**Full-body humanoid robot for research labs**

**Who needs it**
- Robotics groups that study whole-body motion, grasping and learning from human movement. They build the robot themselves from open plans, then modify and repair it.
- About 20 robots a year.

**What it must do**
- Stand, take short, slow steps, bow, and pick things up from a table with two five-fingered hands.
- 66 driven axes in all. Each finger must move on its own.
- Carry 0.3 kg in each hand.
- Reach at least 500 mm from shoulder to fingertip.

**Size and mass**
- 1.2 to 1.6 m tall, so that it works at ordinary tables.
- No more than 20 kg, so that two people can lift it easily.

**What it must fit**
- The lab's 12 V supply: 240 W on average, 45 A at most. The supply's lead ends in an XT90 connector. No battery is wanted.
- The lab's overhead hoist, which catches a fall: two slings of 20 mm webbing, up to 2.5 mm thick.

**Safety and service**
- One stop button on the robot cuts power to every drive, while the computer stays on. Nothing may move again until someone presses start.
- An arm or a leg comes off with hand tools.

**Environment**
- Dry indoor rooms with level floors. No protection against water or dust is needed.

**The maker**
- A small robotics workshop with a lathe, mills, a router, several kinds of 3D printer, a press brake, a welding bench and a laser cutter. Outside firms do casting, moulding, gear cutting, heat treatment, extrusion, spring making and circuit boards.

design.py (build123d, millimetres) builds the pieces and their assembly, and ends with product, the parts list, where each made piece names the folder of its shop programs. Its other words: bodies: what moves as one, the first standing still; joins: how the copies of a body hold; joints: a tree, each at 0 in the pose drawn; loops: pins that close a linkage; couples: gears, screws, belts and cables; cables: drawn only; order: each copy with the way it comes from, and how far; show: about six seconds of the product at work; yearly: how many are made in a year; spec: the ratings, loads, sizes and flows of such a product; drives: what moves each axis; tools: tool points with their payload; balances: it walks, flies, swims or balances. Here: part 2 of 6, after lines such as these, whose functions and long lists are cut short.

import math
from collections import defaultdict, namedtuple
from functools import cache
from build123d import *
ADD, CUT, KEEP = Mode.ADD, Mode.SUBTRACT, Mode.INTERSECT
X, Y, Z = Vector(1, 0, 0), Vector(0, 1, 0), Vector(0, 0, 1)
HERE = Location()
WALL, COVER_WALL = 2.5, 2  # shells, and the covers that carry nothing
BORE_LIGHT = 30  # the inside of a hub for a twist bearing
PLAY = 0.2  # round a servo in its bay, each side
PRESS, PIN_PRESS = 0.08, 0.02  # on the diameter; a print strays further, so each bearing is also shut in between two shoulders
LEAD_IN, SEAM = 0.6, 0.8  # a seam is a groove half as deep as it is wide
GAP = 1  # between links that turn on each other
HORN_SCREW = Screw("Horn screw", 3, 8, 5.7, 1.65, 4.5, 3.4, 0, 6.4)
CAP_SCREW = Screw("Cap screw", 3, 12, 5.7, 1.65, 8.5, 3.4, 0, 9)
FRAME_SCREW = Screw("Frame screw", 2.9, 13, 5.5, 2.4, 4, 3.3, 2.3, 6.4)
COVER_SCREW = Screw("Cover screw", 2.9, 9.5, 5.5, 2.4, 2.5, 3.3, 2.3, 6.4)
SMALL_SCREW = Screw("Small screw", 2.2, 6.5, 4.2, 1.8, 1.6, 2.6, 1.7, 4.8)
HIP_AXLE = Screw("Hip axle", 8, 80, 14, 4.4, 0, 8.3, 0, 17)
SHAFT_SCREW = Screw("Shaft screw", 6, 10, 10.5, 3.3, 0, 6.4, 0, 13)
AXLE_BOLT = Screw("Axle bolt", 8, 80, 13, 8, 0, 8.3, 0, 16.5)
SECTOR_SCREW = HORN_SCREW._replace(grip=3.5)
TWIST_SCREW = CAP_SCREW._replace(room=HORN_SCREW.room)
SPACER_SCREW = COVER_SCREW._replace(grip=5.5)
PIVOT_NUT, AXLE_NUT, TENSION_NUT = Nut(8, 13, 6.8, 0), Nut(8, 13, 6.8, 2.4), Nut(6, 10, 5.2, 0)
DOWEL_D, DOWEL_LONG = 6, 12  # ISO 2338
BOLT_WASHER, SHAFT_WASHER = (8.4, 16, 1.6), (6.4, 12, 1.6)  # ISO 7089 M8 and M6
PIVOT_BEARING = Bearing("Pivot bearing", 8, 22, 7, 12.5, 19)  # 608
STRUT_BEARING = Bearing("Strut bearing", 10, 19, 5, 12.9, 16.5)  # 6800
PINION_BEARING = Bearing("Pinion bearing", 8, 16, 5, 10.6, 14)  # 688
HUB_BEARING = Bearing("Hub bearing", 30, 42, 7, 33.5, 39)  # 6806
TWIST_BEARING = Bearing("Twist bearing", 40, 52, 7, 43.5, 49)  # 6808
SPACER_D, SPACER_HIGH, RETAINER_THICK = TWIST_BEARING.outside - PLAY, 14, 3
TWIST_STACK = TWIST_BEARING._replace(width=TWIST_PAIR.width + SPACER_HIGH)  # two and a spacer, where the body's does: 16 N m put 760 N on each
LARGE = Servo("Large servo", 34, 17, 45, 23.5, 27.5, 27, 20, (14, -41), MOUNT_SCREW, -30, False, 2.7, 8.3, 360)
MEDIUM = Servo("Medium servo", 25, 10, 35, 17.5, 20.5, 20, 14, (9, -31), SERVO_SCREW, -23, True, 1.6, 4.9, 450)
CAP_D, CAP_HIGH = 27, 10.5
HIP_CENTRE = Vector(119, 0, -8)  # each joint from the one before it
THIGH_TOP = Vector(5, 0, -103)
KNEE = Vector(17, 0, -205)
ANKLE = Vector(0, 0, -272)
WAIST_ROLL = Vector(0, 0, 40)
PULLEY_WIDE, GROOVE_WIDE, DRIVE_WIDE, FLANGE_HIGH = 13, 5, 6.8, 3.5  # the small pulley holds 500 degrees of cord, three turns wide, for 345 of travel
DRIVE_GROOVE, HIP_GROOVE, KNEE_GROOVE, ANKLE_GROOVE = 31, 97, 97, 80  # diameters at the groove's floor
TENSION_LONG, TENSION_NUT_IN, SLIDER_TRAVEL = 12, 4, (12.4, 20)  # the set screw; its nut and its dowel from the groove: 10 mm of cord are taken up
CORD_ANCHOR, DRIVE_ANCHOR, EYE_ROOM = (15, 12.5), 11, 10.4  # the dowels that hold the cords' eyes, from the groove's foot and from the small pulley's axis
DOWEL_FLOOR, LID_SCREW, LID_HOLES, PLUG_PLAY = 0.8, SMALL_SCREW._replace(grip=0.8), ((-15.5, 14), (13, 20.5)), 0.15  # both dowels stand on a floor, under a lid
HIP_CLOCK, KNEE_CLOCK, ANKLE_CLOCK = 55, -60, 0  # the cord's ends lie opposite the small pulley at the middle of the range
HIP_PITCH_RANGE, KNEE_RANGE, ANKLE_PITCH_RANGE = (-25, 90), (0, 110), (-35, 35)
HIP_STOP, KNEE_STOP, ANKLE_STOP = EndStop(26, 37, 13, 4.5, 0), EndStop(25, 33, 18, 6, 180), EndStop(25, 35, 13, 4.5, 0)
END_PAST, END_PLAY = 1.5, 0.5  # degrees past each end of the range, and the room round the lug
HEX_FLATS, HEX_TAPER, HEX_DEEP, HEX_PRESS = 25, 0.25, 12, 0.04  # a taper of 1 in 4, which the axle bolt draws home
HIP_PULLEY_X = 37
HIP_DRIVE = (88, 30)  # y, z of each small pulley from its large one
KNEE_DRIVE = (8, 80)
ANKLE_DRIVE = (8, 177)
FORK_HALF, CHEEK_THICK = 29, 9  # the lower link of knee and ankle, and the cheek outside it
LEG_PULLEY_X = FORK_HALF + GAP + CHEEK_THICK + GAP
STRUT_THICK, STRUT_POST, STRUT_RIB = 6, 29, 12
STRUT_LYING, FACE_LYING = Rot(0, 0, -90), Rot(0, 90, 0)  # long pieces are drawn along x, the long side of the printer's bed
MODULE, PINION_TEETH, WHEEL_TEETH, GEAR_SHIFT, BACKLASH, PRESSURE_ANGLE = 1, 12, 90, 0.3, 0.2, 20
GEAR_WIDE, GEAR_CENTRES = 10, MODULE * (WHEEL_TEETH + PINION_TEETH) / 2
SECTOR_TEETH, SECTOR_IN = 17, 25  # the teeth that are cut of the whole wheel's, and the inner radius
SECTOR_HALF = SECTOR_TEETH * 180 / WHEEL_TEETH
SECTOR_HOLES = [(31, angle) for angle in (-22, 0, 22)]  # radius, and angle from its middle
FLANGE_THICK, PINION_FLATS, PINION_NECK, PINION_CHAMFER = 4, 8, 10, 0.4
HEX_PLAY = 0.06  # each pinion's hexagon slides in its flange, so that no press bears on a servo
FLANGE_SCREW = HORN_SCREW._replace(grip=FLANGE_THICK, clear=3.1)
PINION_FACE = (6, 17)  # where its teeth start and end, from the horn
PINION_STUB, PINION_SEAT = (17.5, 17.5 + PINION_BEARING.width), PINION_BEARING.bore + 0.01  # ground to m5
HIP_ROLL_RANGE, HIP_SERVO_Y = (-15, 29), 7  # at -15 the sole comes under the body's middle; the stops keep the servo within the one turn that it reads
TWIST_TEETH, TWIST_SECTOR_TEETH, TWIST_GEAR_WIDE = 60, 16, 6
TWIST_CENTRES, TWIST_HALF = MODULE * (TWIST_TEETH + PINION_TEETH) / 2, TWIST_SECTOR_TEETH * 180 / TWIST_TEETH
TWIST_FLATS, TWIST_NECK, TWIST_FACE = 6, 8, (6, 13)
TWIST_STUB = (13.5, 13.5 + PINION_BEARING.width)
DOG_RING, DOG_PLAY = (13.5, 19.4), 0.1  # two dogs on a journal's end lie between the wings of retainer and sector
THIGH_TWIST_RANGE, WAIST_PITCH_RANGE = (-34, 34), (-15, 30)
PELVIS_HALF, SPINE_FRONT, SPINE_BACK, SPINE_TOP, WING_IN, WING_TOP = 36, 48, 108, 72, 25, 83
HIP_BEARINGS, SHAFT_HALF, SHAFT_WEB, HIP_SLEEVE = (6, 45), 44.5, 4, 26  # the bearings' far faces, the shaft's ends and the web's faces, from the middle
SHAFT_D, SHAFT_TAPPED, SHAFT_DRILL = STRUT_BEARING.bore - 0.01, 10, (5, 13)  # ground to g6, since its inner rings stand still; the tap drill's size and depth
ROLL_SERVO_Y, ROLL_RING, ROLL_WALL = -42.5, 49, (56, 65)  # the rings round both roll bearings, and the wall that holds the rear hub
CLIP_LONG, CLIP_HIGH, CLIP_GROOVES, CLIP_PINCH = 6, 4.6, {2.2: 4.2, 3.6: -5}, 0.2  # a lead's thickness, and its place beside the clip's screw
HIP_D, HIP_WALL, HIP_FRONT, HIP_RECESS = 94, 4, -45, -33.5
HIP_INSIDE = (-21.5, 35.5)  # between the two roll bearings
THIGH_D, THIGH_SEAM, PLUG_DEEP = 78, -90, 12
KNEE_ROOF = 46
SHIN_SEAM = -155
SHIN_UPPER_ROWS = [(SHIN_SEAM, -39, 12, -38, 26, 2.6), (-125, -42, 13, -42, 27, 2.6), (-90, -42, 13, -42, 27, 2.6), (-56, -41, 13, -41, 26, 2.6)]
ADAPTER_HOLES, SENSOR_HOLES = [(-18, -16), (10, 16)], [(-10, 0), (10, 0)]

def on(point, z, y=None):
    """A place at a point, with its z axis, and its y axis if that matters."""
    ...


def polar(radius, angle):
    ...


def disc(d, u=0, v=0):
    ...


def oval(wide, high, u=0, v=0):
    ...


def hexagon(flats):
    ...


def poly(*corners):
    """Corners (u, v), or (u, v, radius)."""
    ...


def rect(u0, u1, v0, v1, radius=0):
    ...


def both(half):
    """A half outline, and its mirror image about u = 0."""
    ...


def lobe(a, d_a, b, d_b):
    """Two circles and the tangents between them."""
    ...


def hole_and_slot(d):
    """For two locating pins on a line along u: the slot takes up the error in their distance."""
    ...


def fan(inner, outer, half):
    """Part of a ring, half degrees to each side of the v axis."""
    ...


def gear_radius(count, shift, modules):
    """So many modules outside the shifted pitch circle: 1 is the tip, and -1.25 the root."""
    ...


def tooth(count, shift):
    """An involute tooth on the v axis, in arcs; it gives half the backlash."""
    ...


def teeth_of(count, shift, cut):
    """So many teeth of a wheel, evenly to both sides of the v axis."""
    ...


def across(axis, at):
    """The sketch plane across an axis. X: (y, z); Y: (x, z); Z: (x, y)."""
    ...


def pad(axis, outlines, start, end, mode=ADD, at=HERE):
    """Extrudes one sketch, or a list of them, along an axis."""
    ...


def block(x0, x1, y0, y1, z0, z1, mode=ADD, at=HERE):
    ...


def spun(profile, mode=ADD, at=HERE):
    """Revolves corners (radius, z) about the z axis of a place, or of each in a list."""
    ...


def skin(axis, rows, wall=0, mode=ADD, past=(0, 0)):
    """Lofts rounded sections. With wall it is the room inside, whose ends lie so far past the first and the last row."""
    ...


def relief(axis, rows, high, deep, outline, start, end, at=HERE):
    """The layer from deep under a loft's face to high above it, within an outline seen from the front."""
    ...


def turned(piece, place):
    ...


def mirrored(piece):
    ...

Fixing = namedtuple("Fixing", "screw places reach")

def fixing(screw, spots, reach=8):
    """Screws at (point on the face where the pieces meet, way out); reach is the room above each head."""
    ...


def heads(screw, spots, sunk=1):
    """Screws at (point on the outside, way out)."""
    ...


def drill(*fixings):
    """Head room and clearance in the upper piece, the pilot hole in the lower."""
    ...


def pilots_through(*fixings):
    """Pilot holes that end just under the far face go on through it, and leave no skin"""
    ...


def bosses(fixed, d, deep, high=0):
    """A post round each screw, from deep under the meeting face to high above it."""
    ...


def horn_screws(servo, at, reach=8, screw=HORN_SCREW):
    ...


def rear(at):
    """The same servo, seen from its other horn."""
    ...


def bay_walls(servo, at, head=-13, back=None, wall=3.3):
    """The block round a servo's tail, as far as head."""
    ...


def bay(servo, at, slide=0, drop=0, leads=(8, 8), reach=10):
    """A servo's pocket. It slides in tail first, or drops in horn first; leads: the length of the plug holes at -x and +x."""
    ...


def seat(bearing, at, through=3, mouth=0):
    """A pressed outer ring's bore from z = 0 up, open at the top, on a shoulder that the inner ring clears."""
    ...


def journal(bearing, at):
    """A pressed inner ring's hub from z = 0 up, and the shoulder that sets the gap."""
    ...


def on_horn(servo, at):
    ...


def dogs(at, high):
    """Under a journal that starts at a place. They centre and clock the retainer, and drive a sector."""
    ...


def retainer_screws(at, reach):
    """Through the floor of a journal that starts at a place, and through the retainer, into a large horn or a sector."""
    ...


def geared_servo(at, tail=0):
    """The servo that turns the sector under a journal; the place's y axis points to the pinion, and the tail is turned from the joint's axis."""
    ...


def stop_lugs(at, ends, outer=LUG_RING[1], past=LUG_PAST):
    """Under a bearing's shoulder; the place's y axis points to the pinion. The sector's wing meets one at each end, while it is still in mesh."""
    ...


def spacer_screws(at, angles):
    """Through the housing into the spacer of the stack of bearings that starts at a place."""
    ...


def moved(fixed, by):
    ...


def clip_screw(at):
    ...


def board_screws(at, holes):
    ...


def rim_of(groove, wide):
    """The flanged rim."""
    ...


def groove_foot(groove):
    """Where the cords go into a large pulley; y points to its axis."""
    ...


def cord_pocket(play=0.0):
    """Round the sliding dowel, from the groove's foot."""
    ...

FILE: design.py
def slider_slot():
    return lobe((0, SLIDER_TRAVEL[0]), DOWEL_D + 0.3, (0, SLIDER_TRAVEL[1]), DOWEL_D + 0.3)


def lid_screws(foot, side=1):
    return moved(fixing(LID_SCREW, [((side * x, y, PULLEY_WIDE), Z) for x, y in LID_HOLES], 3), foot)


def wheel_of(groove, stop):
    """A spoked rim. One cord goes round a sliding dowel, which a set screw pushes in from the rim; both end on a pressed one."""
    rim_of(groove, GROOVE_WIDE)
    inner, outer, foot, low = 22, groove / 2 - 5, groove_foot(groove), (PULLEY_WIDE - GROOVE_WIDE) / 2
    window = [(*polar(inner, -15), 2), (*polar(outer, -23), 3), (*polar(outer + 0.5, 0), 20), (*polar(outer, 23), 3), (*polar(inner, 15), 2)]
    trap = TENSION_NUT.flats / 2 + 0.15
    pad("Z", [Rot(0, 0, 60 * k) * poly(*window) for k in range(4)], 0, PULLEY_WIDE, CUT)
    pad("Z", Rot(0, 0, stop.clock) * fan(inner - 2, outer + 1, stop.half + 7), 0, PULLEY_WIDE)  # the stop's lug stands on a wide spoke
    pad("Z", Rot(0, 0, stop.clock) * fan(stop.inner, stop.outer, stop.half), -GAP - stop.deep, 0)
    pad("Z", cord_pocket(), low, PULLEY_WIDE, CUT, foot)
    for way in (poly((-19, 2), (-7.5, -1), (-7.5, 9), (-11.5, 9), (-12.5, 3.5, 3)), lobe(CORD_ANCHOR, EYE_ROOM, (22, 3), 6), lobe(CORD_ANCHOR, EYE_ROOM, (6, 17), 5)):
        pad("Z", way, low, PULLEY_WIDE - low, CUT, foot)
    pad("Z", [slider_slot(), disc(DOWEL_D - PIN_PRESS, *CORD_ANCHOR)], DOWEL_FLOOR, PULLEY_WIDE, CUT, foot)
    pad("Z", rect(-trap, trap, TENSION_NUT_IN, TENSION_NUT_IN + TENSION_NUT.high + PLAY), 0, PULLEY_WIDE, CUT, foot)
    pad("Y", disc(TENSION_NUT.d + 0.4, 0, PULLEY_WIDE / 2), -FLANGE_HIGH, SLIDER_TRAVEL[0], CUT, foot)
    drill(lid_screws(foot))


def end_slot(stop, at, ends):
    """For the lug of a pulley that stands at a place, and turns about its z axis between two angles."""
    slot = fan(stop.inner - END_PLAY, stop.outer + END_PLAY, (max(ends) - min(ends)) / 2 + END_PAST + stop.half)
    pad("Z", Rot(0, 0, stop.clock + sum(ends) / 2) * slot, -GAP - stop.deep - END_PLAY, 0, CUT, at)


LID_OUTLINE = [(-19, 9.6, 3), (-12.5, 9.6), (-12.5, 4.5, 1), (-7, 4.5, 1), (-7, 9.6), (19.5, 8.5, 4), (17, 23.5, 3), (9, 23.5), (7, 22.5), (-9, 22.5), (-19, 17, 3)]


def make_cord_cover():
    """Shuts both dowels in. Its plug fills the pocket above the cord, and guides the sliding dowel's outer end."""
    with BuildPart() as part:
        pad("Z", cord_pocket(PLUG_PLAY), (PULLEY_WIDE + GROOVE_WIDE) / 2, PULLEY_WIDE)
        pad("Z", slider_slot(), 0, PULLEY_WIDE, CUT)
        pad("Z", poly(*LID_OUTLINE), PULLEY_WIDE, PULLEY_WIDE + LID_SCREW.grip)
        drill(lid_screws(HERE))
    return part.part


def make_drive_pulley():
    """On a large servo's horn at z = 0; its stub runs in the bearing opposite."""
    low = (PULLEY_WIDE - DRIVE_WIDE) / 2
    with BuildPart() as part:
        rim_of(DRIVE_GROOVE, DRIVE_WIDE)
        journal(STRUT_BEARING, on((0, 0, PULLEY_WIDE + GAP + STRUT_BEARING.width), -Z))
        drill(horn_screws(LARGE, Pos(0, 0, -LARGE.face), PULLEY_WIDE - HORN_SCREW.grip))
        pad("Z", lobe((0, DRIVE_ANCHOR), EYE_ROOM, (0, DRIVE_GROOVE / 2), EYE_ROOM), low, PULLEY_WIDE - low, CUT)  # each eye is looped round the dowel through this mouth
        pad("Z", disc(DOWEL_D - PIN_PRESS, 0, DRIVE_ANCHOR), 0, PULLEY_WIDE - DOWEL_FLOOR, CUT)  # the horn shuts it in
    return part.part


HIP_PULLEY = on((HIP_PULLEY_X, 0, 0), X, Y) * Rot(0, 0, HIP_CLOCK)
SPOKE_SCREWS = fixing(FRAME_SCREW, [((*polar(43, angle), PULLEY_WIDE), Z) for angle in (90, 150, 210, 330, 30)], 30)
HIP_PULLEY_SCREWS = SPOKE_SCREWS._replace(places=[HIP_PULLEY * place for place in SPOKE_SCREWS.places[:4]])  # the fifth hole serves the other leg
HIP_DOWELS = [Pos(*polar(34, angle), PULLEY_WIDE - DOWEL_LONG / 2) for angle in (210, 330)]  # locate the bracket and carry its torque
SLEEVE_BEARINGS = [on((0, 0, x - HIP_PULLEY_X - side * STRUT_BEARING.width), Z * side) for x, side in zip(HIP_BEARINGS, (-1, 1))]  # in the pulley; both seats open outward


def make_hip_shaft():
    """Ground bar, tapped at both ends. It is a little short, so that its screws take the end play out of both pulleys."""
    with BuildPart() as part:
        pad("Z", disc(SHAFT_D), -SHAFT_HALF, SHAFT_HALF)
        chamfer(part.edges().filter_by(GeomType.CIRCLE), PINION_CHAMFER)
        core, deep = SHAFT_DRILL[0] / 2, SHAFT_DRILL[1]
        spun([(0, 0), (SHAFT_SCREW.d / 2, 0), (SHAFT_SCREW.d / 2, -SHAFT_TAPPED), (core, -SHAFT_TAPPED), (core, -deep), (0, -deep - 0.6 * core)], CUT, [on(Z * side * SHAFT_HALF, Z * side) for side in (-1, 1)])
    return part.part


def make_hip_pulley():
    sleeve = HIP_BEARINGS[0] - HIP_PULLEY_X
    with BuildPart() as part:
        wheel_of(HIP_GROOVE, HIP_STOP)
        journal(HUB_BEARING, Pos(0, 0, -GAP - HUB_BEARING.width))
        pad("Z", disc(HIP_SLEEVE), sleeve, -GAP - HUB_BEARING.width)
        pad("Z", disc(STRUT_BEARING.land), sleeve, PULLEY_WIDE, CUT)
        for at in SLEEVE_BEARINGS:
            seat(STRUT_BEARING, at, 1, 5)
        for at in HIP_DOWELS:
            pad("Z", disc(DOWEL_D - PIN_PRESS), 0, DOWEL_LONG, CUT, at)
        drill(SPOKE_SCREWS)
    return part.part


AXLE_SEAT = -8  # the axle bolt's head, in the pulley


def taper(flats, deep, at, mode=ADD):
    """A hexagon that narrows from z = 0 down."""
    loft([at * hexagon(flats), at * Pos(0, 0, -deep) * hexagon(flats - HEX_TAPER * deep)], mode=mode)


def leg_pulley(groove, stop):
    """Its hub runs in the upper link's cheek, and its tapered hexagon drives the lower link without play."""
    hub_end = FORK_HALF - LEG_PULLEY_X
    with BuildPart() as part:
        wheel_of(groove, stop)
        journal(HUB_BEARING, Pos(0, 0, -GAP - HUB_BEARING.width))
        pad("Z", hexagon(HEX_FLATS), hub_end, -GAP - HUB_BEARING.width)
        taper(HEX_FLATS, HEX_DEEP - 0.5, Pos(0, 0, hub_end))
        pad("Z", disc(AXLE_BOLT.clear), hub_end - HEX_DEEP, 0, CUT)
        pad("Z", disc(AXLE_BOLT.room), AXLE_SEAT - BOLT_WASHER[2], PULLEY_WIDE, CUT)
        seat(STRUT_BEARING, Pos(0, 0, PULLEY_WIDE - STRUT_BEARING.width), 1)
    return part.part


def make_knee_pulley():
    return leg_pulley(KNEE_GROOVE, KNEE_STOP)


def make_ankle_pulley():
    return leg_pulley(ANKLE_GROOVE, ANKLE_STOP)


def drive_line(drive, x):
    """On a large pulley's axis, z outward and y toward its small pulley."""
    return on((x, 0, 0), X, (0, *drive))


def leg_wheel(clock):
    """The large pulley of knee or ankle, from its joint."""
    return on((LEG_PULLEY_X, 0, 0), X, Z) * Rot(0, 0, clock)


def leg_servo(joint, drive):
    return on(joint + Vector(LEG_PULLEY_X - LARGE.face, *drive), X, Y)


def strut_screws(drive, at=HERE):
    """In the strut's own frame, whose z = 0 is the pulleys' inner face."""
    spots = [at * Pos(x, math.hypot(*drive) + STRUT_POST, -GAP + FRAME_SCREW.grip) for x in (-6, 6)]
    return Fixing(FRAME_SCREW, spots, 20)


def strut_of(drive, groove):
    """Holds the outer ends of both pulleys apart against the cords; its rib lies in their plane."""
    far, face = math.hypot(*drive), PULLEY_WIDE + GAP
    top, free = far + STRUT_POST + 6, (groove / 2 + FLANGE_HIGH + 2, far - DRIVE_GROOVE / 2 - FLANGE_HIGH - 2)
    with BuildPart() as part:
        pad("Z", [lobe((0, 0), 34, (0, far), 28), rect(-12, 12, far, top, 4)], face, face + STRUT_THICK)
        pad("Z", rect(-12, 12, top - 12, top, 4), -GAP, face)
        pad("X", poly((top - 21, face + STRUT_THICK), (top, face - 3), (top, face + STRUT_THICK)), -15, 15, CUT)  # its top leans in toward the leg
        if free[1] - free[0] > STRUT_RIB:
            pad("Z", rect(-STRUT_RIB / 2, STRUT_RIB / 2, *free, 3), GAP, face)
        journal(STRUT_BEARING, Pos(0, 0, PULLEY_WIDE - STRUT_BEARING.width))
        seat(STRUT_BEARING, on((0, far, face + STRUT_BEARING.width), -Z), 2)
        drill(strut_screws(drive))
    return part.part


def make_knee_strut():
    return turned(strut_of(KNEE_DRIVE, KNEE_GROOVE), STRUT_LYING)


def make_ankle_strut():
    return turned(strut_of(ANKLE_DRIVE, ANKLE_GROOVE), STRUT_LYING)


def make_twist_spacer():
    """Between the outer rings of two twist bearings. It is screwed to their housing, and so holds the inner one in."""
    r, land, bore = SPACER_D / 2, TWIST_BEARING.land / 2, TWIST_BEARING.bore / 2 + 1
    with BuildPart() as part:
        spun([(land, 0), (r, 0), (r, SPACER_HIGH), (land, SPACER_HIGH), (bore, SPACER_HIGH - 4), (bore, 4)])
        for axis in "XY":
            pad(axis, disc(SPACER_SCREW.pilot, 0, SPACER_HIGH / 2), -r - 1, r + 1, CUT)
    return part.part


def winged_hub(ahead, behind, thick, hole):
    """Its two wings, of these radii, lie between a journal's dogs."""
    pad("Z", disc(2 * DOG_RING[0]), 0, thick)
    for angle, radius in ((0, ahead), (180, behind)):
        pad("Z", Rot(0, 0, angle) * fan(DOG_RING[0] - 1, radius, TWIST_HALF), 0, thick)
    pad("Z", [disc(hole, *polar(LARGE.circle / 2, 45 + 90 * k)) for k in range(4)], 0, thick, CUT)


def make_twist_retainer():
    """Under a journal's inner ring: what hangs on the joint pulls on the bearing, not on the servo."""
    with BuildPart() as part:
        winged_hub(TWIST_BEARING.ring / 2, TWIST_BEARING.ring / 2, RETAINER_THICK, TWIST_SCREW.clear)
    return part.part


def make_twist_sector():
    """Sixteen teeth of a spur wheel, on one wing of its hub."""
    with BuildPart() as part:
        winged_hub(gear_radius(TWIST_TEETH, -GEAR_SHIFT, -1.25), DOG_RING[1], TWIST_GEAR_WIDE, TWIST_SCREW.d)
        pad("Z", teeth_of(TWIST_TEETH, -GEAR_SHIFT, TWIST_SECTOR_TEETH), 0, TWIST_GEAR_WIDE)
        pad("Z", [disc(12), *(disc(8, *polar(20, 90 + angle)) for angle in (-20, 20))], 0, TWIST_GEAR_WIDE, CUT)
    return part.part


def pinion_of(flats, neck, face, stub):
    """z = 0 is the horn's face. Its hexagon goes into the flange, and its stub runs in a bearing."""
    r, shoulder, tip, (start, end) = neck / 2, PINION_NECK / 2, PINION_SEAT / 2, stub
    with BuildPart() as part:
        pad("Z", hexagon(flats), PLAY, FLANGE_THICK)
        spun([(0, PLAY), (r - 1, PLAY), (r, PLAY + 1), (r, FLANGE_THICK), (0, FLANGE_THICK)], KEEP)
        pad("Z", disc(neck), FLANGE_THICK, face[0])
        spun([(0, face[1]), (shoulder, face[1]), (shoulder, start), (tip, start), (tip, end - PINION_CHAMFER), (tip - PINION_CHAMFER, end), (0, end)])
        pad("Z", disc(2 * gear_radius(PINION_TEETH, GEAR_SHIFT, -1.25)), *face)
        pad("Z", [Rot(0, 0, 360 / PINION_TEETH * k) * tooth(PINION_TEETH, GEAR_SHIFT) for k in range(PINION_TEETH)], *face)
    return part.part


def flange_of(servo, flats):
    with BuildPart() as part:
        pad("Z", disc(servo.horn), 0, FLANGE_THICK)
        pad("Z", [hexagon(flats), *(disc(FLANGE_SCREW.clear, *polar(servo.circle / 2, 45 + 90 * k)) for k in range(4))], 0, FLANGE_THICK, CUT)
    return part.part


def make_twist_pinion():
    return pinion_of(TWIST_FLATS - HEX_PLAY, TWIST_NECK, TWIST_FACE, TWIST_STUB)


def make_twist_flange():
    return flange_of(MEDIUM, TWIST_FLATS)


def make_lead_clip():
    """Pinches a lead and a trunk, which run along x, so that a joint's slack pulls on no plug."""
    with BuildPart() as part:
        pad("X", poly((-8.5, 0), (7, 0), (7, CLIP_HIGH, 1.5), (-8.5, CLIP_HIGH, 1.5)), -CLIP_LONG / 2, CLIP_LONG / 2)
        pad("X", [lobe((y, -1), d, (y, d / 2 - CLIP_PINCH), d) for d, y in CLIP_GROOVES.items()], -CLIP_LONG, CLIP_LONG, CUT)
        drill(clip_screw(HERE))
    return part.part


def make_pivot_cap():
    """Covers a horn's screws; z = 0 is the horn's face."""
    with BuildPart() as part:
        spun([(1.7, HORN_SCREW.grip), (3.7, HORN_SCREW.grip), (3.7, 6.5), (CAP_D / 2, 6.5), (CAP_D / 2, CAP_HIGH - 1), (CAP_D / 2 - 1, CAP_HIGH), (CAP_SCREW.room / 2 + 1, CAP_HIGH),
              (CAP_SCREW.room / 2, CAP_SCREW.grip), (1.7, CAP_SCREW.grip)])
    return part.part


# ================================================================ pelvis, about the hip pitch axis
ROLL_SERVO = on(WAIST_ROLL + Y * ROLL_SERVO_Y, -Y, Z)
REAR_ROLL_HORN = on(WAIST_ROLL + Y * (SPINE_FRONT - GAP - LARGE.face), Y, -Z)  # a second servo shares the load
HIP_SERVO = on((HIP_PULLEY_X + PULLEY_WIDE + LARGE.face, *HIP_DRIVE), -X, -Z)
HIP_HUB_BEARING = on((PELVIS_HALF - HUB_BEARING.width, 0, 0), X)
HIP_STUB_BEARING = on((PELVIS_HALF - STRUT_BEARING.width, *HIP_DRIVE), X)
WING_SCREWS = fixing(FRAME_SCREW, [((30, y, SPINE_TOP), Z) for y in (54, 65, 88)], 20)
WING_FOOT_SCREW = fixing(FRAME_SCREW, [((30, -38, 45), X)], 20)  # outside the hip pulley's rim
REAR_ROLL_BEARING = on_horn(LARGE, REAR_ROLL_HORN)
ROLL_HUB_SCREWS = fixing(COVER_SCREW, [(WAIST_ROLL + Vector(x, ROLL_WALL[1], z), Y) for x in (-22, 22) for z in (-11, 11)], 6)
PELVIS_COVER_SCREWS = fixing(COVER_SCREW, [((side * 43, 80, WING_TOP), Z) for side in (-1, 1)], 14)
SENSOR = on((0, 90, -2), Z, Y)


def opposite(place):
    """The mirror image of a place about x = 0."""
    plane, flip = Plane(place), lambda v: Vector(-v.X, v.Y, v.Z)
    return Location(Plane(flip(plane.origin), x_dir=-flip(plane.x_dir), z_dir=flip(plane.z_dir)))


def paired(fixed):
    return fixed._replace(places=[*fixed.places, *map(opposite, fixed.places)])


def make_pelvis():
    with BuildPart() as part:
        spun([(0, -PELVIS_HALF), (43, -PELVIS_HALF), (36, -18, 60), (32, 0, 30), (36, 18, 60), (43, PELVIS_HALF), (0, PELVIS_HALF)], ADD, on((0, 0, 0), X))
        pad("X", poly((20, -24), (80, -17, 20), (SPINE_BACK, -8, 6), (SPINE_BACK, SPINE_TOP), (SPINE_FRONT, SPINE_TOP), (SPINE_FRONT, 17), (20, 17)), -PELVIS_HALF, PELVIS_HALF)
        pad("Y", rect(-27, 27, 17, 50, 3), ROLL_SERVO_Y, SPINE_FRONT, CUT)  # the cradle rolls here
        pad("X", rect(SPINE_FRONT + 4, SPINE_BACK + 1, -6, SPINE_TOP + 1), -29, 29, CUT)
        block(-29, 29, SPINE_FRONT, ROLL_WALL[1], 12, SPINE_TOP)
        pad("Y", lobe((0, WAIST_ROLL.Z), ROLL_RING + 1.5, (0, SPINE_TOP), ROLL_RING + 1.5), SPINE_FRONT - 1, ROLL_WALL[0], CUT)  # the cradle's rear bearing is let down here
        pad("Y", disc(HUB_BEARING.ring + 0.1, 0, WAIST_ROLL.Z), *ROLL_WALL, CUT)
        pad("X", [rect(70, 102, 44, 55, 4), rect(69, 102, -1, 16, 5)], -PELVIS_HALF, PELVIS_HALF, CUT)
        for side in (-1, 1):
            pad("X", rect(25, SPINE_FRONT + 1, -18, 13, 5), side * 15, side * PELVIS_HALF, CUT)
            pad("X", rect(18, 35, -18, 13, 5), side * 15, side * 25, CUT)
            pad("X", poly((79, -13), (98, -9), (98, -5), (79, -5)), side * 16, side * 29, CUT)
            pad("X", rect(-22, 10, -50, -26, 3), side * 17, side * PELVIS_HALF, CUT)
            pad("X", [Rot(0, 0, angle) * fan(24.5, 33, 17) for angle in (70, 112)], side * 22, side * PELVIS_HALF, CUT)
        bosses(paired(WING_SCREWS), 9, 14)
        bay_walls(LARGE, ROLL_SERVO, 12, wall=3.8)
        pad("Z", disc(ROLL_RING), LARGE.half - 2, LARGE.face + HUB_BEARING.width, ADD, ROLL_SERVO)
        bosses(paired(WING_FOOT_SCREW), 12, 12)
        bay(LARGE, ROLL_SERVO, slide=10)
        seat(HUB_BEARING, on_horn(LARGE, ROLL_SERVO), 1)
        pad("X", poly((-14, -27, 10), (-14, 14, 13), (80, 14), (80, -13), (24, -19), (10, -28, 12)), -12, 12, CUT)
        pad("X", poly((-27, -9, 2), (-10, -9), (-10, -26), (-20, -20, 8)), -12, 12, CUT)
        pad("X", poly((-28, -8), (-15, -8), (-15, 15), (14, 15), (10, -29), (-10, -29), (-21, -21)), -SHAFT_WEB, SHAFT_WEB)  # holds the hip shaft
        spun([(0, -SHAFT_WEB), ((STRUT_BEARING.bore - PRESS) / 2, -SHAFT_WEB), ((STRUT_BEARING.bore - PRESS) / 2, SHAFT_WEB - LEAD_IN), (STRUT_BEARING.bore / 2 + LEAD_IN, SHAFT_WEB), (0, SHAFT_WEB)], CUT, on((0, 0, 0), X))
        pad("X", rect(SPINE_FRONT + 4, 80, -13, -5), -29, 29, CUT)
        for turn in (lambda place: place, opposite):
            seat(HUB_BEARING, turn(HIP_HUB_BEARING), 1)
            pad("Z", disc(HIP_SLEEVE + 2 * GAP), SHAFT_WEB - HIP_HUB_BEARING.position.X, 0, CUT, turn(HIP_HUB_BEARING))
            seat(STRUT_BEARING, turn(HIP_STUB_BEARING), 3)
        end_slot(HIP_STOP, HIP_PULLEY, [-angle for angle in HIP_PITCH_RANGE])
        end_slot(HIP_STOP, opposite(HIP_PULLEY), HIP_PITCH_RANGE)
        bosses(board_screws(SENSOR, SENSOR_HOLES), 6, 6)
        drill(ROLL_HUB_SCREWS, paired(WING_SCREWS), paired(WING_FOOT_SCREW), board_screws(SENSOR, SENSOR_HOLES))
        pilots_through(ROLL_HUB_SCREWS)
    return part.part


def make_roll_hub():
    """Goes through the spine into the cradle's rear bearing and onto the horn there; its plate is keyed between the spine's sides. z = 0 is the horn's face."""
    wall = ROLL_WALL[1] - REAR_ROLL_BEARING.position.Y
    with BuildPart() as part:
        journal(HUB_BEARING, HERE)
        pad("Z", disc(HUB_BEARING.ring), HUB_BEARING.width, wall)
        pad("Z", rect(-28.75, 28.75, -17.5, 17.5, 3), wall, wall + 4)
        drill(horn_screws(LARGE, Pos(0, 0, -LARGE.face), wall), moved(ROLL_HUB_SCREWS, REAR_ROLL_BEARING.inverse()))
    return part.part

@cache
def make_left_wing():
    """Roofs the hip, and carries its pitch servo behind it."""
    with BuildPart() as part:
        pad("Y", poly((WING_IN, SPINE_TOP), (74, SPINE_TOP), (100, 69), (127, 69), (127, 76, 2), (106, WING_TOP - 3, 30), (78, WING_TOP, 30), (WING_IN, WING_TOP)), -45, SPINE_BACK + 1)
        pad("Z", poly((30, -45), (127, -45, 14), (127, 20, 20), (106, 66), (106, SPINE_BACK + 1, 4), (WING_IN, SPINE_BACK + 1), (WING_IN, SPINE_FRONT), (33, SPINE_FRONT), (33, -9), (30, -12)), 60, 90, KEEP)
        pad("Y", poly((40, 60), (40, WING_TOP - 3), (78, WING_TOP - 3), (106, WING_TOP - 6), (121, 74), (121, 60)), -39, 20, CUT)
        pad("Y", poly((40, 60), (40, WING_TOP - 3), (78, WING_TOP - 3), (102, WING_TOP - 5.5), (102, 60)), 20, 58, CUT)
        pad("Z", disc(4, 111, -25), 60, 90, CUT)
        pad("X", poly((-45, SPINE_TOP), (-12, SPINE_TOP), (-10, 46), (-32, 30, 4), (-45, 38, 3)), 30, 35)
        bay_walls(LARGE, HIP_SERVO, 0)
        bay(LARGE, HIP_SERVO, slide=10, reach=32)
        pad("Z", lobe((62, 20), 14, (84, 20), 14), 60, 90, CUT)  # the leg's leads
        drill(WING_SCREWS, WING_FOOT_SCREW, PELVIS_COVER_SCREWS)
    return part.part


def make_right_wing():
    return mirrored(make_left_wing())


def make_pelvis_cover():
    rows = [(WING_TOP, -80, 80, 49, 111, 3), (WING_TOP + 7, -77, 77, 51, 109, 3), (WING_TOP + 15, -76, 76, 52, 108, 3)]
    with BuildPart() as part:
        skin("Z", rows)
        skin("Z", rows, COVER_WALL, CUT, (1, -COVER_WALL))
        bosses(PELVIS_COVER_SCREWS, 11, 0, 14)
        drill(PELVIS_COVER_SCREWS)
    return part.part


# ================================================================ hip: the bracket pitches, the housing rolls
HIP_ROLL_SERVO = on(HIP_CENTRE + Vector(-GEAR_CENTRES, HIP_SERVO_Y, 0), Y, -X)
HIP_PIVOTS = [on(Y * (y - side * PIVOT_BEARING.width), Y * side) for y, side in zip(HIP_INSIDE, (1, -1))]  # front and rear, about the hip's centre; z points to the bracket
HIP_MIDDLE = 1.5 * 360 / WHEEL_TEETH  # close to the middle of the range; the half pitch sets a gap of the sector against the pinion's tooth
HIP_TUBE = LARGE.width / 2 + 4  # half the height of the bracket's tube, which the housing's stops meet
PINION = on_horn(LARGE, HIP_ROLL_SERVO)
SECTOR = on(Y * (PINION.position.Y + (sum(PINION_FACE) - GEAR_WIDE) / 2), Y, -X) * Rot(0, 0, HIP_MIDDLE)  # z = 0 is its front face and the housing's rim, y points to its middle
COVER_SPIGOT, COVER_BACK, COVER_BOSS = 3, 16, 13
HIP_COVER_SCREWS = fixing(FRAME_SCREW, [((*polar(37, 90 + side * angle), 0), Z) for side in (-1, 1) for angle in (88, 150)], 14)
SECTOR_SCREWS = fixing(SECTOR_SCREW, [((*polar(radius, 90 + angle), GEAR_WIDE), Z) for radius, angle in SECTOR_HOLES], 10)
BRIDGE_POSTS, BRIDGE_SPIGOT = [(side * 16.5, 13) for side in (-1, 1)], (8, 2)  # about the pinion, with y toward the pelvis
BRIDGE_SCREWS = fixing(FRAME_SCREW, [((*post, PINION_STUB[0] + BRIDGE_SPIGOT[1]), Z) for post in BRIDGE_POSTS], 4)
THIGH_STACK = Pos(0, 0, -TWIST_STACK.width)
THIGH_SERVO = geared_servo(THIGH_STACK)
THIGH_SPACER = THIGH_STACK * Rot(0, 0, 30)
THIGH_SPACER_SCREWS = spacer_screws(THIGH_SPACER, (0, 90, 180))
CLAMP_SCREWS = fixing(COVER_SCREW, [((x, -15, HIP_D / 2), Z) for x in (-6, 9)], 22)
HIP_CLIP, HIP_NOTCH = Pos(73.5, 2.1, 15.5), (1, 12, 103)  # the roll servo's lead lies on the bracket, under a notch in the housing: its sides, and the angle of its end
HIP_HEADS = heads(SMALL_SCREW, [((0, HIP_FRONT, 27), -Y)])
STRAP, STRAP_THICK, STRAP_HOLES = on(Y * HIP_RECESS, -Y, Z), 2, (-14.5, 14.5)
STRAP_SCREWS = Fixing(COVER_SCREW._replace(grip=STRAP_THICK), [STRAP * Pos(x, 0, STRAP_THICK) for x in STRAP_HOLES], 1)


def make_hip_pinion():
    """Its bearing is pressed on at the bench. Its hexagon then slides into the flange, and the bridge keeps it there."""
    return pinion_of(PINION_FLATS - HEX_PLAY, PINION_NECK, PINION_FACE, PINION_STUB)


def make_pinion_flange():
    return flange_of(LARGE, PINION_FLATS)


def make_hip_sector():
    """Seventeen teeth of a spur wheel."""
    with BuildPart() as part:
        pad("Z", fan(SECTOR_IN, gear_radius(WHEEL_TEETH, -GEAR_SHIFT, -1.25), SECTOR_HALF), 0, GEAR_WIDE)
        fillet(part.edges().filter_by(Axis.Z).sort_by(Axis.Y)[:2], 2)
        pad("Z", teeth_of(WHEEL_TEETH, -GEAR_SHIFT, SECTOR_TEETH), 0, GEAR_WIDE)
        pad("Z", [disc(SECTOR_SCREW.d, place.position.X, place.position.Y) for place in SECTOR_SCREWS.places], 0, GEAR_WIDE, CUT)
    return part.part


def make_pinion_bridge():
    """Holds the pinion's outer bearing, and stands on two spigots of the bracket. z = 0 is the horn's face."""
    start, end = PINION_STUB
    with BuildPart() as part:
        for post in BRIDGE_POSTS:
            pad("Z", lobe((0, 0), 23, post, 14), start, end + 1.5)
        seat(PINION_BEARING, on((0, 0, end), -Z), 2)
        pad("Z", [Pos(post) * hole for post, hole in zip(BRIDGE_POSTS, hole_and_slot(BRIDGE_SPIGOT[0]))], start, start + BRIDGE_SPIGOT[1], CUT)
        drill(BRIDGE_SCREWS)
    return part.part


@cache
def make_left_hip_bracket():
    """A tube round the roll servo, which slides in through its base. The axle goes right through its solid nose."""
    face, front, back = HIP_PULLEY_X + PULLEY_WIDE, HIP_INSIDE[0] + GAP, PINION.position.Y - 0.3
    x, z, half, base = HIP_CENTRE.X, HIP_CENTRE.Z, HIP_TUBE, HIP_ROLL_SERVO.position.X - face
    with BuildPart() as part:
        spun([(0, face), (51, face), (52, face + 1), (52, face + 4), (51, face + 5), (0, face + 5)], ADD, on((0, 0, 0), X))
        skin("X", [(face + 5, -38, 38, -38, 30, 2.6), (62, -31, 36, -34, 20, 3.5), (70, -26, 34, -31, 15, 5)])
        pad("Y", poly((face + 5, -48), (76, -52), (86, -20), (100, 28), (82, 38, 6), (68, 30, 8), (face + 5, 33)), 10, 16)
        pad("Y", [disc(HIP_D + 3, x, z), disc(4, 78, 29)], -40, back, CUT)
        pad("Y", poly((face, z - half), (x + 16, z - half, 16), (x + 16, z + half, 16), (face, z + half)), front, back)
        pad("Y", disc(PIVOT_BEARING.ring - 0.5, x, z), *HIP_INSIDE)
        pad("Z", rect(-27, 27, -0.5, base, 3), -10, PINION_STUB[0], ADD, PINION)  # the wall round the pinion
        pad("Z", [disc(BRIDGE_SPIGOT[0], *post) for post in BRIDGE_POSTS], 0, PINION_STUB[0] + BRIDGE_SPIGOT[1], ADD, PINION)
        pad("Z", disc(LARGE.horn + 1.5), 0, PINION_STUB[1], CUT, PINION)
        bay(LARGE, HIP_ROLL_SERVO, slide=base)
        pad("Y", disc(HIP_AXLE.clear, x, z), *HIP_INSIDE, CUT)
        for at, hole in zip(HIP_DOWELS, hole_and_slot(DOWEL_D)):
            pad("Z", hole, 0, DOWEL_LONG + 0.5, CUT, HIP_PULLEY * at)
        block(-CLIP_LONG / 2, CLIP_LONG / 2, -8.5, 8.5, -4, 0, ADD, HIP_CLIP)
        foot = HIP_PULLEY * groove_foot(HIP_GROOVE)  # room for the cord cover and its screws, on either leg
        pad("Z", rect(-20.5, 20.5, 3.5, 24.5, 3), PULLEY_WIDE, PULLEY_WIDE + LID_SCREW.grip + PLAY, CUT, foot)
        pad("Z", [disc(LID_SCREW.room, side * x, y) for x, y in LID_HOLES for side in (-1, 1)], PULLEY_WIDE, PULLEY_WIDE + LID_SCREW.grip + LID_SCREW.high + PLAY, CUT, foot)
        drill(HIP_PULLEY_SCREWS, moved(BRIDGE_SCREWS, PINION), clip_screw(HIP_CLIP))
    return part.part


def make_right_hip_bracket():
    return mirrored(make_left_hip_bracket())


@cache
def make_left_hip_housing():
    r, twist, inside = HIP_D / 2, Pos(THIGH_TOP) * THIGH_STACK, HIP_INSIDE[0]
    rim = SECTOR.position.Y
    with BuildPart() as part:
        spun([(0, HIP_FRONT), (31, HIP_FRONT), (r - 5.5, HIP_FRONT + 4), (r - 5, HIP_FRONT + 8), (r - 2, HIP_FRONT + 13.5), (r - 2, HIP_FRONT + 16.5), (r, -16, 40), (r, rim), (0, rim)], ADD, on((0, 0, 0), Y))
        pad("Y", poly((-30, -30), (-21, -52, 12), (-21, -75), (31, -75), (31, -52, 12), (36, -24)), -27, 27)
        pad("Z", rect(-23, 33, -29, 29, 8), -78, -74)
        pad("Z", disc(58, THIGH_TOP.X), THIGH_TOP.Z + GAP, -78)
        pad("Y", poly((-21, -61), (-30, -61, 3), (-36, -42), (-21, -40)), 19, 27)  # guide for the lead
        pad("Y", poly((-21.5, -58), (-28, -58), (-31, -45), (-21.5, -45)), 18, 28, CUT)
        spun([(0, rim), (r - HIP_WALL, rim), (r - HIP_WALL, inside), (r - 6, HIP_FRONT + 14), (r - 9, HIP_FRONT + 7), (31, HIP_FRONT + 5), (25.5, HIP_RECESS + 4), (19, inside), (0, inside)], CUT, on((0, 0, 0), Y))
        block(-13, 17.5, -24, HIP_NOTCH[0], r - 9.5, r)  # under the cable clamp
        bosses(moved(HIP_COVER_SCREWS, SECTOR), COVER_BOSS, 12)
        stops = (min(HIP_ROLL_RANGE) - END_PAST, max(HIP_ROLL_RANGE) + END_PAST)
        pad("Y", [Rot(0, 0, -stop) * rect(-70, 0, -HIP_TUBE, HIP_TUBE) for stop in stops], inside, rim, CUT)  # the bracket swings here, and lies flat against an edge at each stop
        pad("Y", poly((0, 0), polar(70, HIP_NOTCH[2]), polar(70, 130)), *HIP_NOTCH[:2], CUT)
        loft([across("Y", HIP_FRONT - 0.1) * oval(55, 43), across("Y", HIP_RECESS) * oval(42, 31)], mode=CUT)
        journal(TWIST_STACK, twist)
        dogs(twist, RETAINER_THICK + TWIST_GEAR_WIDE)
        pad("Z", rect(-16.5, 26.5, -22, 22, 6), -71, -30, CUT)
        spun([(0, THIGH_TOP.Z + 4), (15, THIGH_TOP.Z + 4), (23, THIGH_TOP.Z + 9), (23, -80), (17, -74), (17, -70), (0, -70)], CUT, Pos(THIGH_TOP.X, 0, 0))
        pad("Z", disc(BORE_LIGHT), TWIST_SCREW.grip - RETAINER_THICK, 37, CUT, twist)
        pad("Y", rect(-2, 12, -97, -81, 2), -32, 32, CUT)
        pad("Y", [disc(6, *polar(36, 90 + side * 60)) for side in (-1, 1)], HIP_FRONT, HIP_FRONT + 3, CUT)
        pad("Z", disc(21, THIGH_TOP.X), 30, r + 1, CUT)  # for the key to the twist sector's screws
        seat(PIVOT_BEARING, HIP_PIVOTS[0], 6)
        drill(retainer_screws(twist, 175), moved(HIP_COVER_SCREWS, SECTOR), CLAMP_SCREWS, STRAP_SCREWS, HIP_HEADS)
    return part.part


def make_right_hip_housing():
    return mirrored(make_left_hip_housing())


def make_hip_cover():
    """Shuts the housing behind, and carries the rear bearing and, in a close pocket, the sector. Its spigot is notched round the housing's bosses, which take the torque."""
    r, hub = HIP_D / 2, HIP_INSIDE[1] - SECTOR.position.Y
    with BuildPart() as part:
        spun([(0, hub), (15, hub), (19, 0), (r, 0), (r, COVER_BACK - 7), (r - 7, COVER_BACK), (0, COVER_BACK)])
        pad("Z", Rot(0, 0, 180) * fan(r - HIP_WALL - 4, r - HIP_WALL - 0.15, 112), -COVER_SPIGOT, 0)
        pad("Z", [disc(COVER_BOSS + 0.1, place.position.X, place.position.Y) for place in HIP_COVER_SCREWS.places], -COVER_SPIGOT, 0, CUT)
        pad("Z", [Rot(0, 0, angle) * fan(20, r - HIP_WALL - 4, half) for angle, half in ((60, 15), (119, 20), (180, 19), (241, 20), (300, 15))], 0, COVER_BACK - 4, CUT)
        pad("Z", fan(SECTOR_IN - 0.05, r + 1, SECTOR_HALF + 0.08), 0, GEAR_WIDE, CUT)
        pad("Z", fan(38.5, r + 1, 43), GEAR_WIDE, COVER_BACK, CUT)  # the bridge swings here
        seat(PIVOT_BEARING, SECTOR.inverse() * HIP_PIVOTS[1], COVER_BACK)
        drill(HIP_COVER_SCREWS, SECTOR_SCREWS)
    return part.part


def make_pivot_strap():
    """Lies across the hip's recess, and keeps the axle from backing out."""
    with BuildPart() as part:
        pad("Z", rect(-18.5, 18.5, -5, 5, 4), 0, STRAP_THICK)
        pad("Z", [disc(COVER_SCREW.clear, x) for x in STRAP_HOLES], 0, STRAP_THICK, CUT)
    return part.part


CLAMP, CLAMP_SLOT = Pos(1.5, -10, HIP_D / 2), (6, 4, 7)  # y, z and width


def make_cable_clamp():
    with BuildPart() as part:
        pad("Z", rect(-13, 13, -13, 13, 3), 0, 13)
        pad("Z", rect(-9, 9, -9, 13, 2), 13, 16)
        pad("Z", rect(-14.5, 14.5, -10, 14, 3), 16, 21)
        pad("X", lobe((CLAMP_SLOT[0], 0), CLAMP_SLOT[2], CLAMP_SLOT[:2], CLAMP_SLOT[2]), -15, 15, CUT)  # pinches the leg's leads
        drill(moved(CLAMP_SCREWS, CLAMP.inverse()))
    return part.part


# ================================================================ thigh, about the top of its twist bearing
THIGH_SCREWS = fixing(FRAME_SCREW, [((*polar(THIGH_D / 2 - 5, angle), THIGH_SEAM - 6), (*polar(1, angle), 0)) for angle in (-90, 150, 210, 90)], 8)
KNEE_SERVO = leg_servo(KNEE, KNEE_DRIVE)
GUARD_SCREWS = fixing(FRAME_SCREW, [((KNEE.X - 45, y, KNEE.Z + z), -X) for y, z in ((0, -40), (0, 40))], 20)
DRUM_HEADS = heads(SMALL_SCREW, [*(((*polar(THIGH_D / 2 - 1, angle), -50), (*polar(1, angle), 0)) for angle in (210, 310)), *(((7, -THIGH_D / 2 - 1.5, z), -Y) for z in (-21, -41))])
THIGH_PINION = on_horn(MEDIUM, THIGH_SERVO)
PINION_BOSS, GEAR_WINDOW = ((27, 27), (13, 47.5, 7)), 23.5  # behind the drum: half the boss's outline, and half the width of the window under it
GEAR_GUARD = THIGH_PINION * Pos(0, -TWIST_CENTRES, TWIST_STUB[1])
GEAR_GUARD_SCREWS = moved(fixing(SMALL_SCREW, [((side * 13.5, 40.5, 0), Z) for side in (-1, 1)], 3), GEAR_GUARD)
THIGH_HEADS = heads(COVER_SCREW, [((29, -42, KNEE.Z + KNEE_ROOF), -Y)], 2)


def knuckle_of(at):
    """The lower link of knee and ankle: two cheeks, the axle's barrel, and the pulley's hexagon socket."""
    pad("X", disc(40), FORK_HALF - HEX_DEEP + 0.5, FORK_HALF, ADD, at)
    pad("X", disc(32), -FORK_HALF, 8 - FORK_HALF, ADD, at)
    pad("X", disc(PIVOT_BEARING.ring - 0.5), -FORK_HALF - GAP, 0, ADD, at)
    pad("X", disc(34), FORK_HALF - HEX_DEEP - 3, FORK_HALF - 2, ADD, at)
    pad("X", disc(20), -FORK_HALF, FORK_HALF, ADD, at)


def hood(radius, low):
    """Closes a joint from behind, and turns over its top as it bends."""
    for r, side, end, mode in ((radius, FORK_HALF, low, ADD), (radius - WALL, FORK_HALF - 8, low + 3, CUT)):
        pad("X", poly((-2, r), (5, r), (r * 0.72, r * 0.72, r * 0.6), (r, 0, r * 0.6), (r - 22, end), (-2, end)), -side, side, mode)


def axle_way(at):
    pad("X", disc(AXLE_BOLT.clear), -FORK_HALF - 2, FORK_HALF, CUT, at)
    pad("Y", rect(-2, 6, -3.5, 3.5, 1), -11, 0, CUT, at)  # a window in the barrel
    taper(HEX_FLATS - HEX_PRESS, HEX_DEEP, at * on((FORK_HALF, 0, 0), X, Z), CUT)


def axle_bearings(joint):
    """The seats in the upper link's two cheeks. Both open outward, so the axle bolt holds both bearings on their shoulders."""
    return on(joint + X * (LEG_PULLEY_X - GAP - HUB_BEARING.width), X), on(joint - X * (FORK_HALF + GAP + BOLT_WASHER[2]), -X)


@cache
def make_left_thigh_drum():
    r, plug, floor, boss = THIGH_D / 2, THIGH_SEAM - PLUG_DEEP, THIGH_PINION.position.Z + TWIST_FACE[1], GEAR_GUARD.position.Z
    with BuildPart() as part:
        for wall, mode in ((0, ADD), (COVER_WALL, CUT)):  # the web that flares down to the knee servo's boss
            loft([across("Z", z) * poly((11 + wall, -1), (11 + wall, y + wall), (x - wall, y + wall, 8 - wall), (x - wall, -1)) for z, x, y in ((THIGH_SEAM, 49, -35), (-58 - wall, 36, -34))], mode=mode)
        spun([(0, 0), (r - 1.5, 0), (r, -1.5), (r - 1, -59), (r - 5, -61), (r - 13, -75, 10), (r - 2, THIGH_SEAM + 1.5), (r - 2, THIGH_SEAM), (r - 4, THIGH_SEAM), (r - 4, plug + 1), (r - 5, plug), (0, plug)])
        pad("Y", poly((45, 19, 1), (49, 19, 1), (54, THIGH_SEAM), (20, THIGH_SEAM), (20, -60), (36, -3), (45.5, -3)), -2, 2)  # the outer rib
        pad("Y", poly((45, 19, 1), (49, 19, 1), (54, THIGH_SEAM), (50, THIGH_SEAM)), -20, 20)
        spun([(0, floor), (29.5, floor), (29.5, -4), (r - 3.5, -4), (r - 4, -57), (r - 16.5, -75, 12), (r - 9, THIGH_SEAM), (r - 9, plug - 1), (0, plug - 1)], CUT)
        bay_walls(MEDIUM, THIGH_SERVO, PINION_BOSS[1][1] - TWIST_CENTRES, wall=2.8)
        pad("Z", poly(*both(PINION_BOSS)), boss - 7, boss)
        for angle in range(0, 360, 45):
            block(29, r - 2, -1.5, 1.5, floor, -3, ADD, Rot(0, 0, angle))  # ribs round the bearings
        bosses(THIGH_SCREWS, 8, 11.5)
        bosses(THIGH_SPACER_SCREWS, 10, 0, 11)
        bosses(DRUM_HEADS, 6, 5, 1)
        pad("Y", rect(-11, 11, -54, -4, 2), -r - 1.5, -r + 2)  # the panel in front
        pad("X", [lobe((-8, z), 3, (-8, z - 5), 3) for z in (-10, -27)], r - 5, r + 1, CUT)  # slots for cable ties
        bay(MEDIUM, rear(THIGH_SERVO), slide=10, leads=(22, 0))
        block(-GEAR_WINDOW, GEAR_WINDOW, 0, 50, THIGH_PINION.position.Z - 0.3, boss - 7, CUT)  # retainer and sector go in here
        sweep_room = disc(2 * gear_radius(TWIST_TEETH, -GEAR_SHIFT, 2))
        pad("Z", sweep_room, boss - 7, floor, CUT)
        pad("Z", sweep_room & disc(PINION_BEARING.outside - PRESS, 0, TWIST_CENTRES), floor, floor + GAP, CUT)  # the pinion bearing's shoulder is left out over the sector
        seat(TWIST_STACK, THIGH_STACK, RETAINER_THICK + 1)
        stop_lugs(THIGH_STACK, THIGH_TWIST_RANGE, r - 2, END_PAST)  # they reach the wall
        seat(PINION_BEARING._replace(land=2 * gear_radius(PINION_TEETH, GEAR_SHIFT, 1.15)), THIGH_PINION * Pos(0, 0, TWIST_STUB[0]))
        pad("Z", lobe((0, 0), 17, (0, 10), 17), TWIST_STUB[1], 2 * TWIST_STUB[1] + 1, CUT, THIGH_PINION)  # the pinion is let down from here
        drill(THIGH_SCREWS, THIGH_SPACER_SCREWS, DRUM_HEADS, GEAR_GUARD_SCREWS)
    return part.part


def make_right_thigh_drum():
    return mirrored(make_left_thigh_drum())


def make_gear_guard():
    """Shuts the window round the thigh's pinion, and holds its bearing down. z = 0 is the top of the boss."""
    def outline(out):
        (x0, y0), (x1, y1, radius) = PINION_BOSS
        return poly(*both([(x0 + 1.2 * out, y0), (x1 + out / 2, y1 + out, radius + out)]))
    with BuildPart() as part:
        pad("Z", outline(PLAY + SMALL_SCREW.grip), -TWIST_STUB[1], SMALL_SCREW.grip)
        pad("Z", outline(PLAY), -TWIST_STUB[1], 0, CUT)
        pad("Z", disc(THIGH_D), -TWIST_STUB[1], SMALL_SCREW.grip, CUT)
        pad("Z", disc(PINION_BEARING.ring + 1, 0, TWIST_CENTRES), 0, LEAD_IN, CUT)
        drill(moved(GEAR_GUARD_SCREWS, GEAR_GUARD.inverse()))
    return part.part


@cache
def make_left_thigh():
    r, roof, outer, inner = THIGH_D / 2, KNEE.Z + KNEE_ROOF, KNEE.X + LEG_PULLEY_X - GAP, KNEE.X - FORK_HALF - GAP
    strut = Pos(KNEE) * drive_line(KNEE_DRIVE, LEG_PULLEY_X)
    with BuildPart() as part:
        spun([(0, THIGH_SEAM), (r - 1, THIGH_SEAM), (r, THIGH_SEAM - 1), (r, THIGH_SEAM - 14), (r - 5, roof + 2), (0, roof + 2)])
        pad("X", poly((-42, roof - 4), (-42, roof + 2, 2), (-26, roof + 16), (22, roof + 16), (33, roof + 4), (24, roof), (-30, roof), (-34, roof - 4)), inner - 15, outer)
        pad("Z", rect(14, outer, -34, 28, 5), roof + 10, THIGH_SEAM)
        pad("Y", poly((-16, -122), (-16, -142, 4), (4, -142), (4, -140), (-14, -140, 2), (-14, -122)), -37.5, -28)  # the bent rib in front
        spun([(0, THIGH_SEAM), (r - 3.8, THIGH_SEAM), (r - 3.8, THIGH_SEAM - 14), (r - 8.5, roof + 4), (0, roof + 4)], CUT)
        pad("X", [rect(-28, 22, roof + 4, roof + 14, 3), rect(-29, -3, THIGH_SEAM - 14, THIGH_SEAM - 3, 3)], 16, outer - 5, CUT)  # pockets under and over the bay
        bay_walls(LARGE, KNEE_SERVO, 19)
        pad("Y", rect(14, 48, -138, THIGH_SEAM - 1, 2), -45, -36)  # the ribbed boss over the servo's tail
        pad("Y", [rect(21, 42, z, z + 7, 1.5) for z in (-134, -122, -110)], -46, -41, CUT)
        pad("Y", rect(21, 44, -99, -96), -46, -44, CUT)
        cheek = poly((-42, roof + 2), (-46, KNEE.Z - 20, 30), (-20, KNEE.Z - 50, 24), (20, KNEE.Z - 50, 24), (46, KNEE.Z - 20, 30), (33, roof + 4))
        pad("X", cheek, inner - 15, inner)
        pad("X", poly((-42, roof + 2), (-36, KNEE.Z - 36, 30), (36, KNEE.Z - 36, 30), (33, roof + 4)), outer - CHEEK_THICK, outer)
        pad("X", [poly(*((side * y, KNEE.Z + z, 5) for y, z in ((7, 40), (31, 40), (40, -17), (20, -44), (7, -43), (16, 0)))) for side in (-1, 1)], inner - 16, inner - 3, CUT)
        bay(LARGE, KNEE_SERVO, slide=20)
        hub, end = axle_bearings(KNEE)
        seat(HUB_BEARING, hub)
        seat(PIVOT_BEARING, end, 2, 8)
        end_slot(KNEE_STOP, Pos(KNEE) * leg_wheel(KNEE_CLOCK), KNEE_RANGE)
        pad("Y", disc(12, -18, roof + 28), 10, 45, CUT)  # leads
        pad("X", [rect(-26, -18, z, z + 11, 2) for z in (-151, -110)], 5, 33, CUT)
        drill(THIGH_SCREWS, strut_screws(KNEE_DRIVE, strut), GUARD_SCREWS, THIGH_HEADS)
    return part.part


def make_right_thigh():
    return mirrored(make_left_thigh())


GUARD = on(KNEE - X * 45, Z, X)


def make_knee_guard():
    """An open, dished ring over the coiled leads; y = 0 is the thigh's cheek."""
    with BuildPart() as part:
        pad("X", poly((0, -57), (-3, -57), (-15, -18, 80), (-18, 30, 120), (-17, 86), (-13, 86), (-14, 30, 116), (-11, -18, 76)), -50, 50)
        pad("Y", oval(92, 142, 0, 14), -20, 1, KEEP)
        pad("Y", [poly((side * 7, -36, 3), (side * 36, -6, 18), (side * 34, 44, 20), (side * 7, 72, 3)) for side in (-1, 1)], -20, 1, CUT)
        pad("Y", disc(12, 0, -40), -7, 0)
        pad("Y", disc(12, 0, 40), -16, 0)
        drill(moved(GUARD_SCREWS, GUARD.inverse()))
    return part.part


# ================================================================ shin, about the knee
ANKLE_PITCH_SERVO = leg_servo(ANKLE, ANKLE_DRIVE)
SHIN_SCREWS = fixing(FRAME_SCREW, [((-35.5, -6, SHIN_SEAM + 8), -X), ((8.5, -6, SHIN_SEAM + 8), X), ((-13.5, 22, SHIN_SEAM + 8), Y)], 8)
ANKLE_CAP = on(ANKLE - X * (FORK_HALF + GAP + PIVOT_BEARING.width + 4), -X, Z)
ANKLE_CAP_SCREWS = Fixing(COVER_SCREW, [ANKLE_CAP * Pos(0, side * 20, COVER_SCREW.grip) for side in (-1, 1)], 22)
CALF_HEADS = heads(FRAME_SCREW, [((-11, -41.5, -73), -Y)], 0.5)
SHIN_PLUG = rect(-35.5, 8.5, -33, 22, 19)


@cache
def make_left_calf():
    """The shin's upper half: the knee's knuckle and the ankle's servo."""
    outer = LEG_PULLEY_X - GAP
    with BuildPart() as part:
        skin("Z", SHIN_UPPER_ROWS)
        skin("Z", SHIN_UPPER_ROWS[1:], 3.2, CUT, (10, -4))
        pad("Z", rect(-35.7, 8.7, -33.2, 22.2, 19.2), SHIN_SEAM - 1, SHIN_SEAM + 21, CUT)
        pad("X", poly((-38, -20, 3), (-38, -49, 3), (-30, -60), (18, -60), (15, 0), (-15, 4)), -FORK_HALF, FORK_HALF)
        pad("X", poly((-40, -19), (-33, -19), (-33, -48), (-29, -53), (30, -53), (30, 20), (-40, 20)), 8 - FORK_HALF, FORK_HALF - 8, CUT)
        pad("Y", rect(-20, 20, -46, -23, 2), -39, -37, CUT)
        hood(42, -57)
        knuckle_of(HERE)
        axle_way(HERE)
        pad("Z", poly((7, -8), (outer, -8, 3), (outer, 23, 3), (-5, 23), (7, 12)), -77, -58)  # under the strut's post
        bay_walls(LARGE, ANKLE_PITCH_SERVO, 18)
        pad("X", rect(-4, 17, -73, -62, 3), -5, outer - 14, CUT)
        bosses(CALF_HEADS, 8, 12.5, 3)
        pad("X", rect(-43, -30, -122, -73, 4), 5, 12)
        pad("X", disc(21, -31, -86), 8, outer - 0.5)
        bay(LARGE, ANKLE_PITCH_SERVO, slide=20)
        pad("Y", disc(12, -19, -76), 10, 35, CUT)  # leads
        pad("Y", [disc(2.5, x, -128) for x in (-34, 4)], -45, -25, CUT)
        add(relief("Z", SHIN_UPPER_ROWS, 1, SEAM, rect(-2, 7, -142, -140.5), -45, -20), mode=CUT)  # the slot low in its front
        drill(SHIN_SCREWS, CALF_HEADS, strut_screws(ANKLE_DRIVE, Pos(ANKLE) * drive_line(ANKLE_DRIVE, LEG_PULLEY_X)))
    return part.part


def make_right_calf():
    return mirrored(make_left_calf())
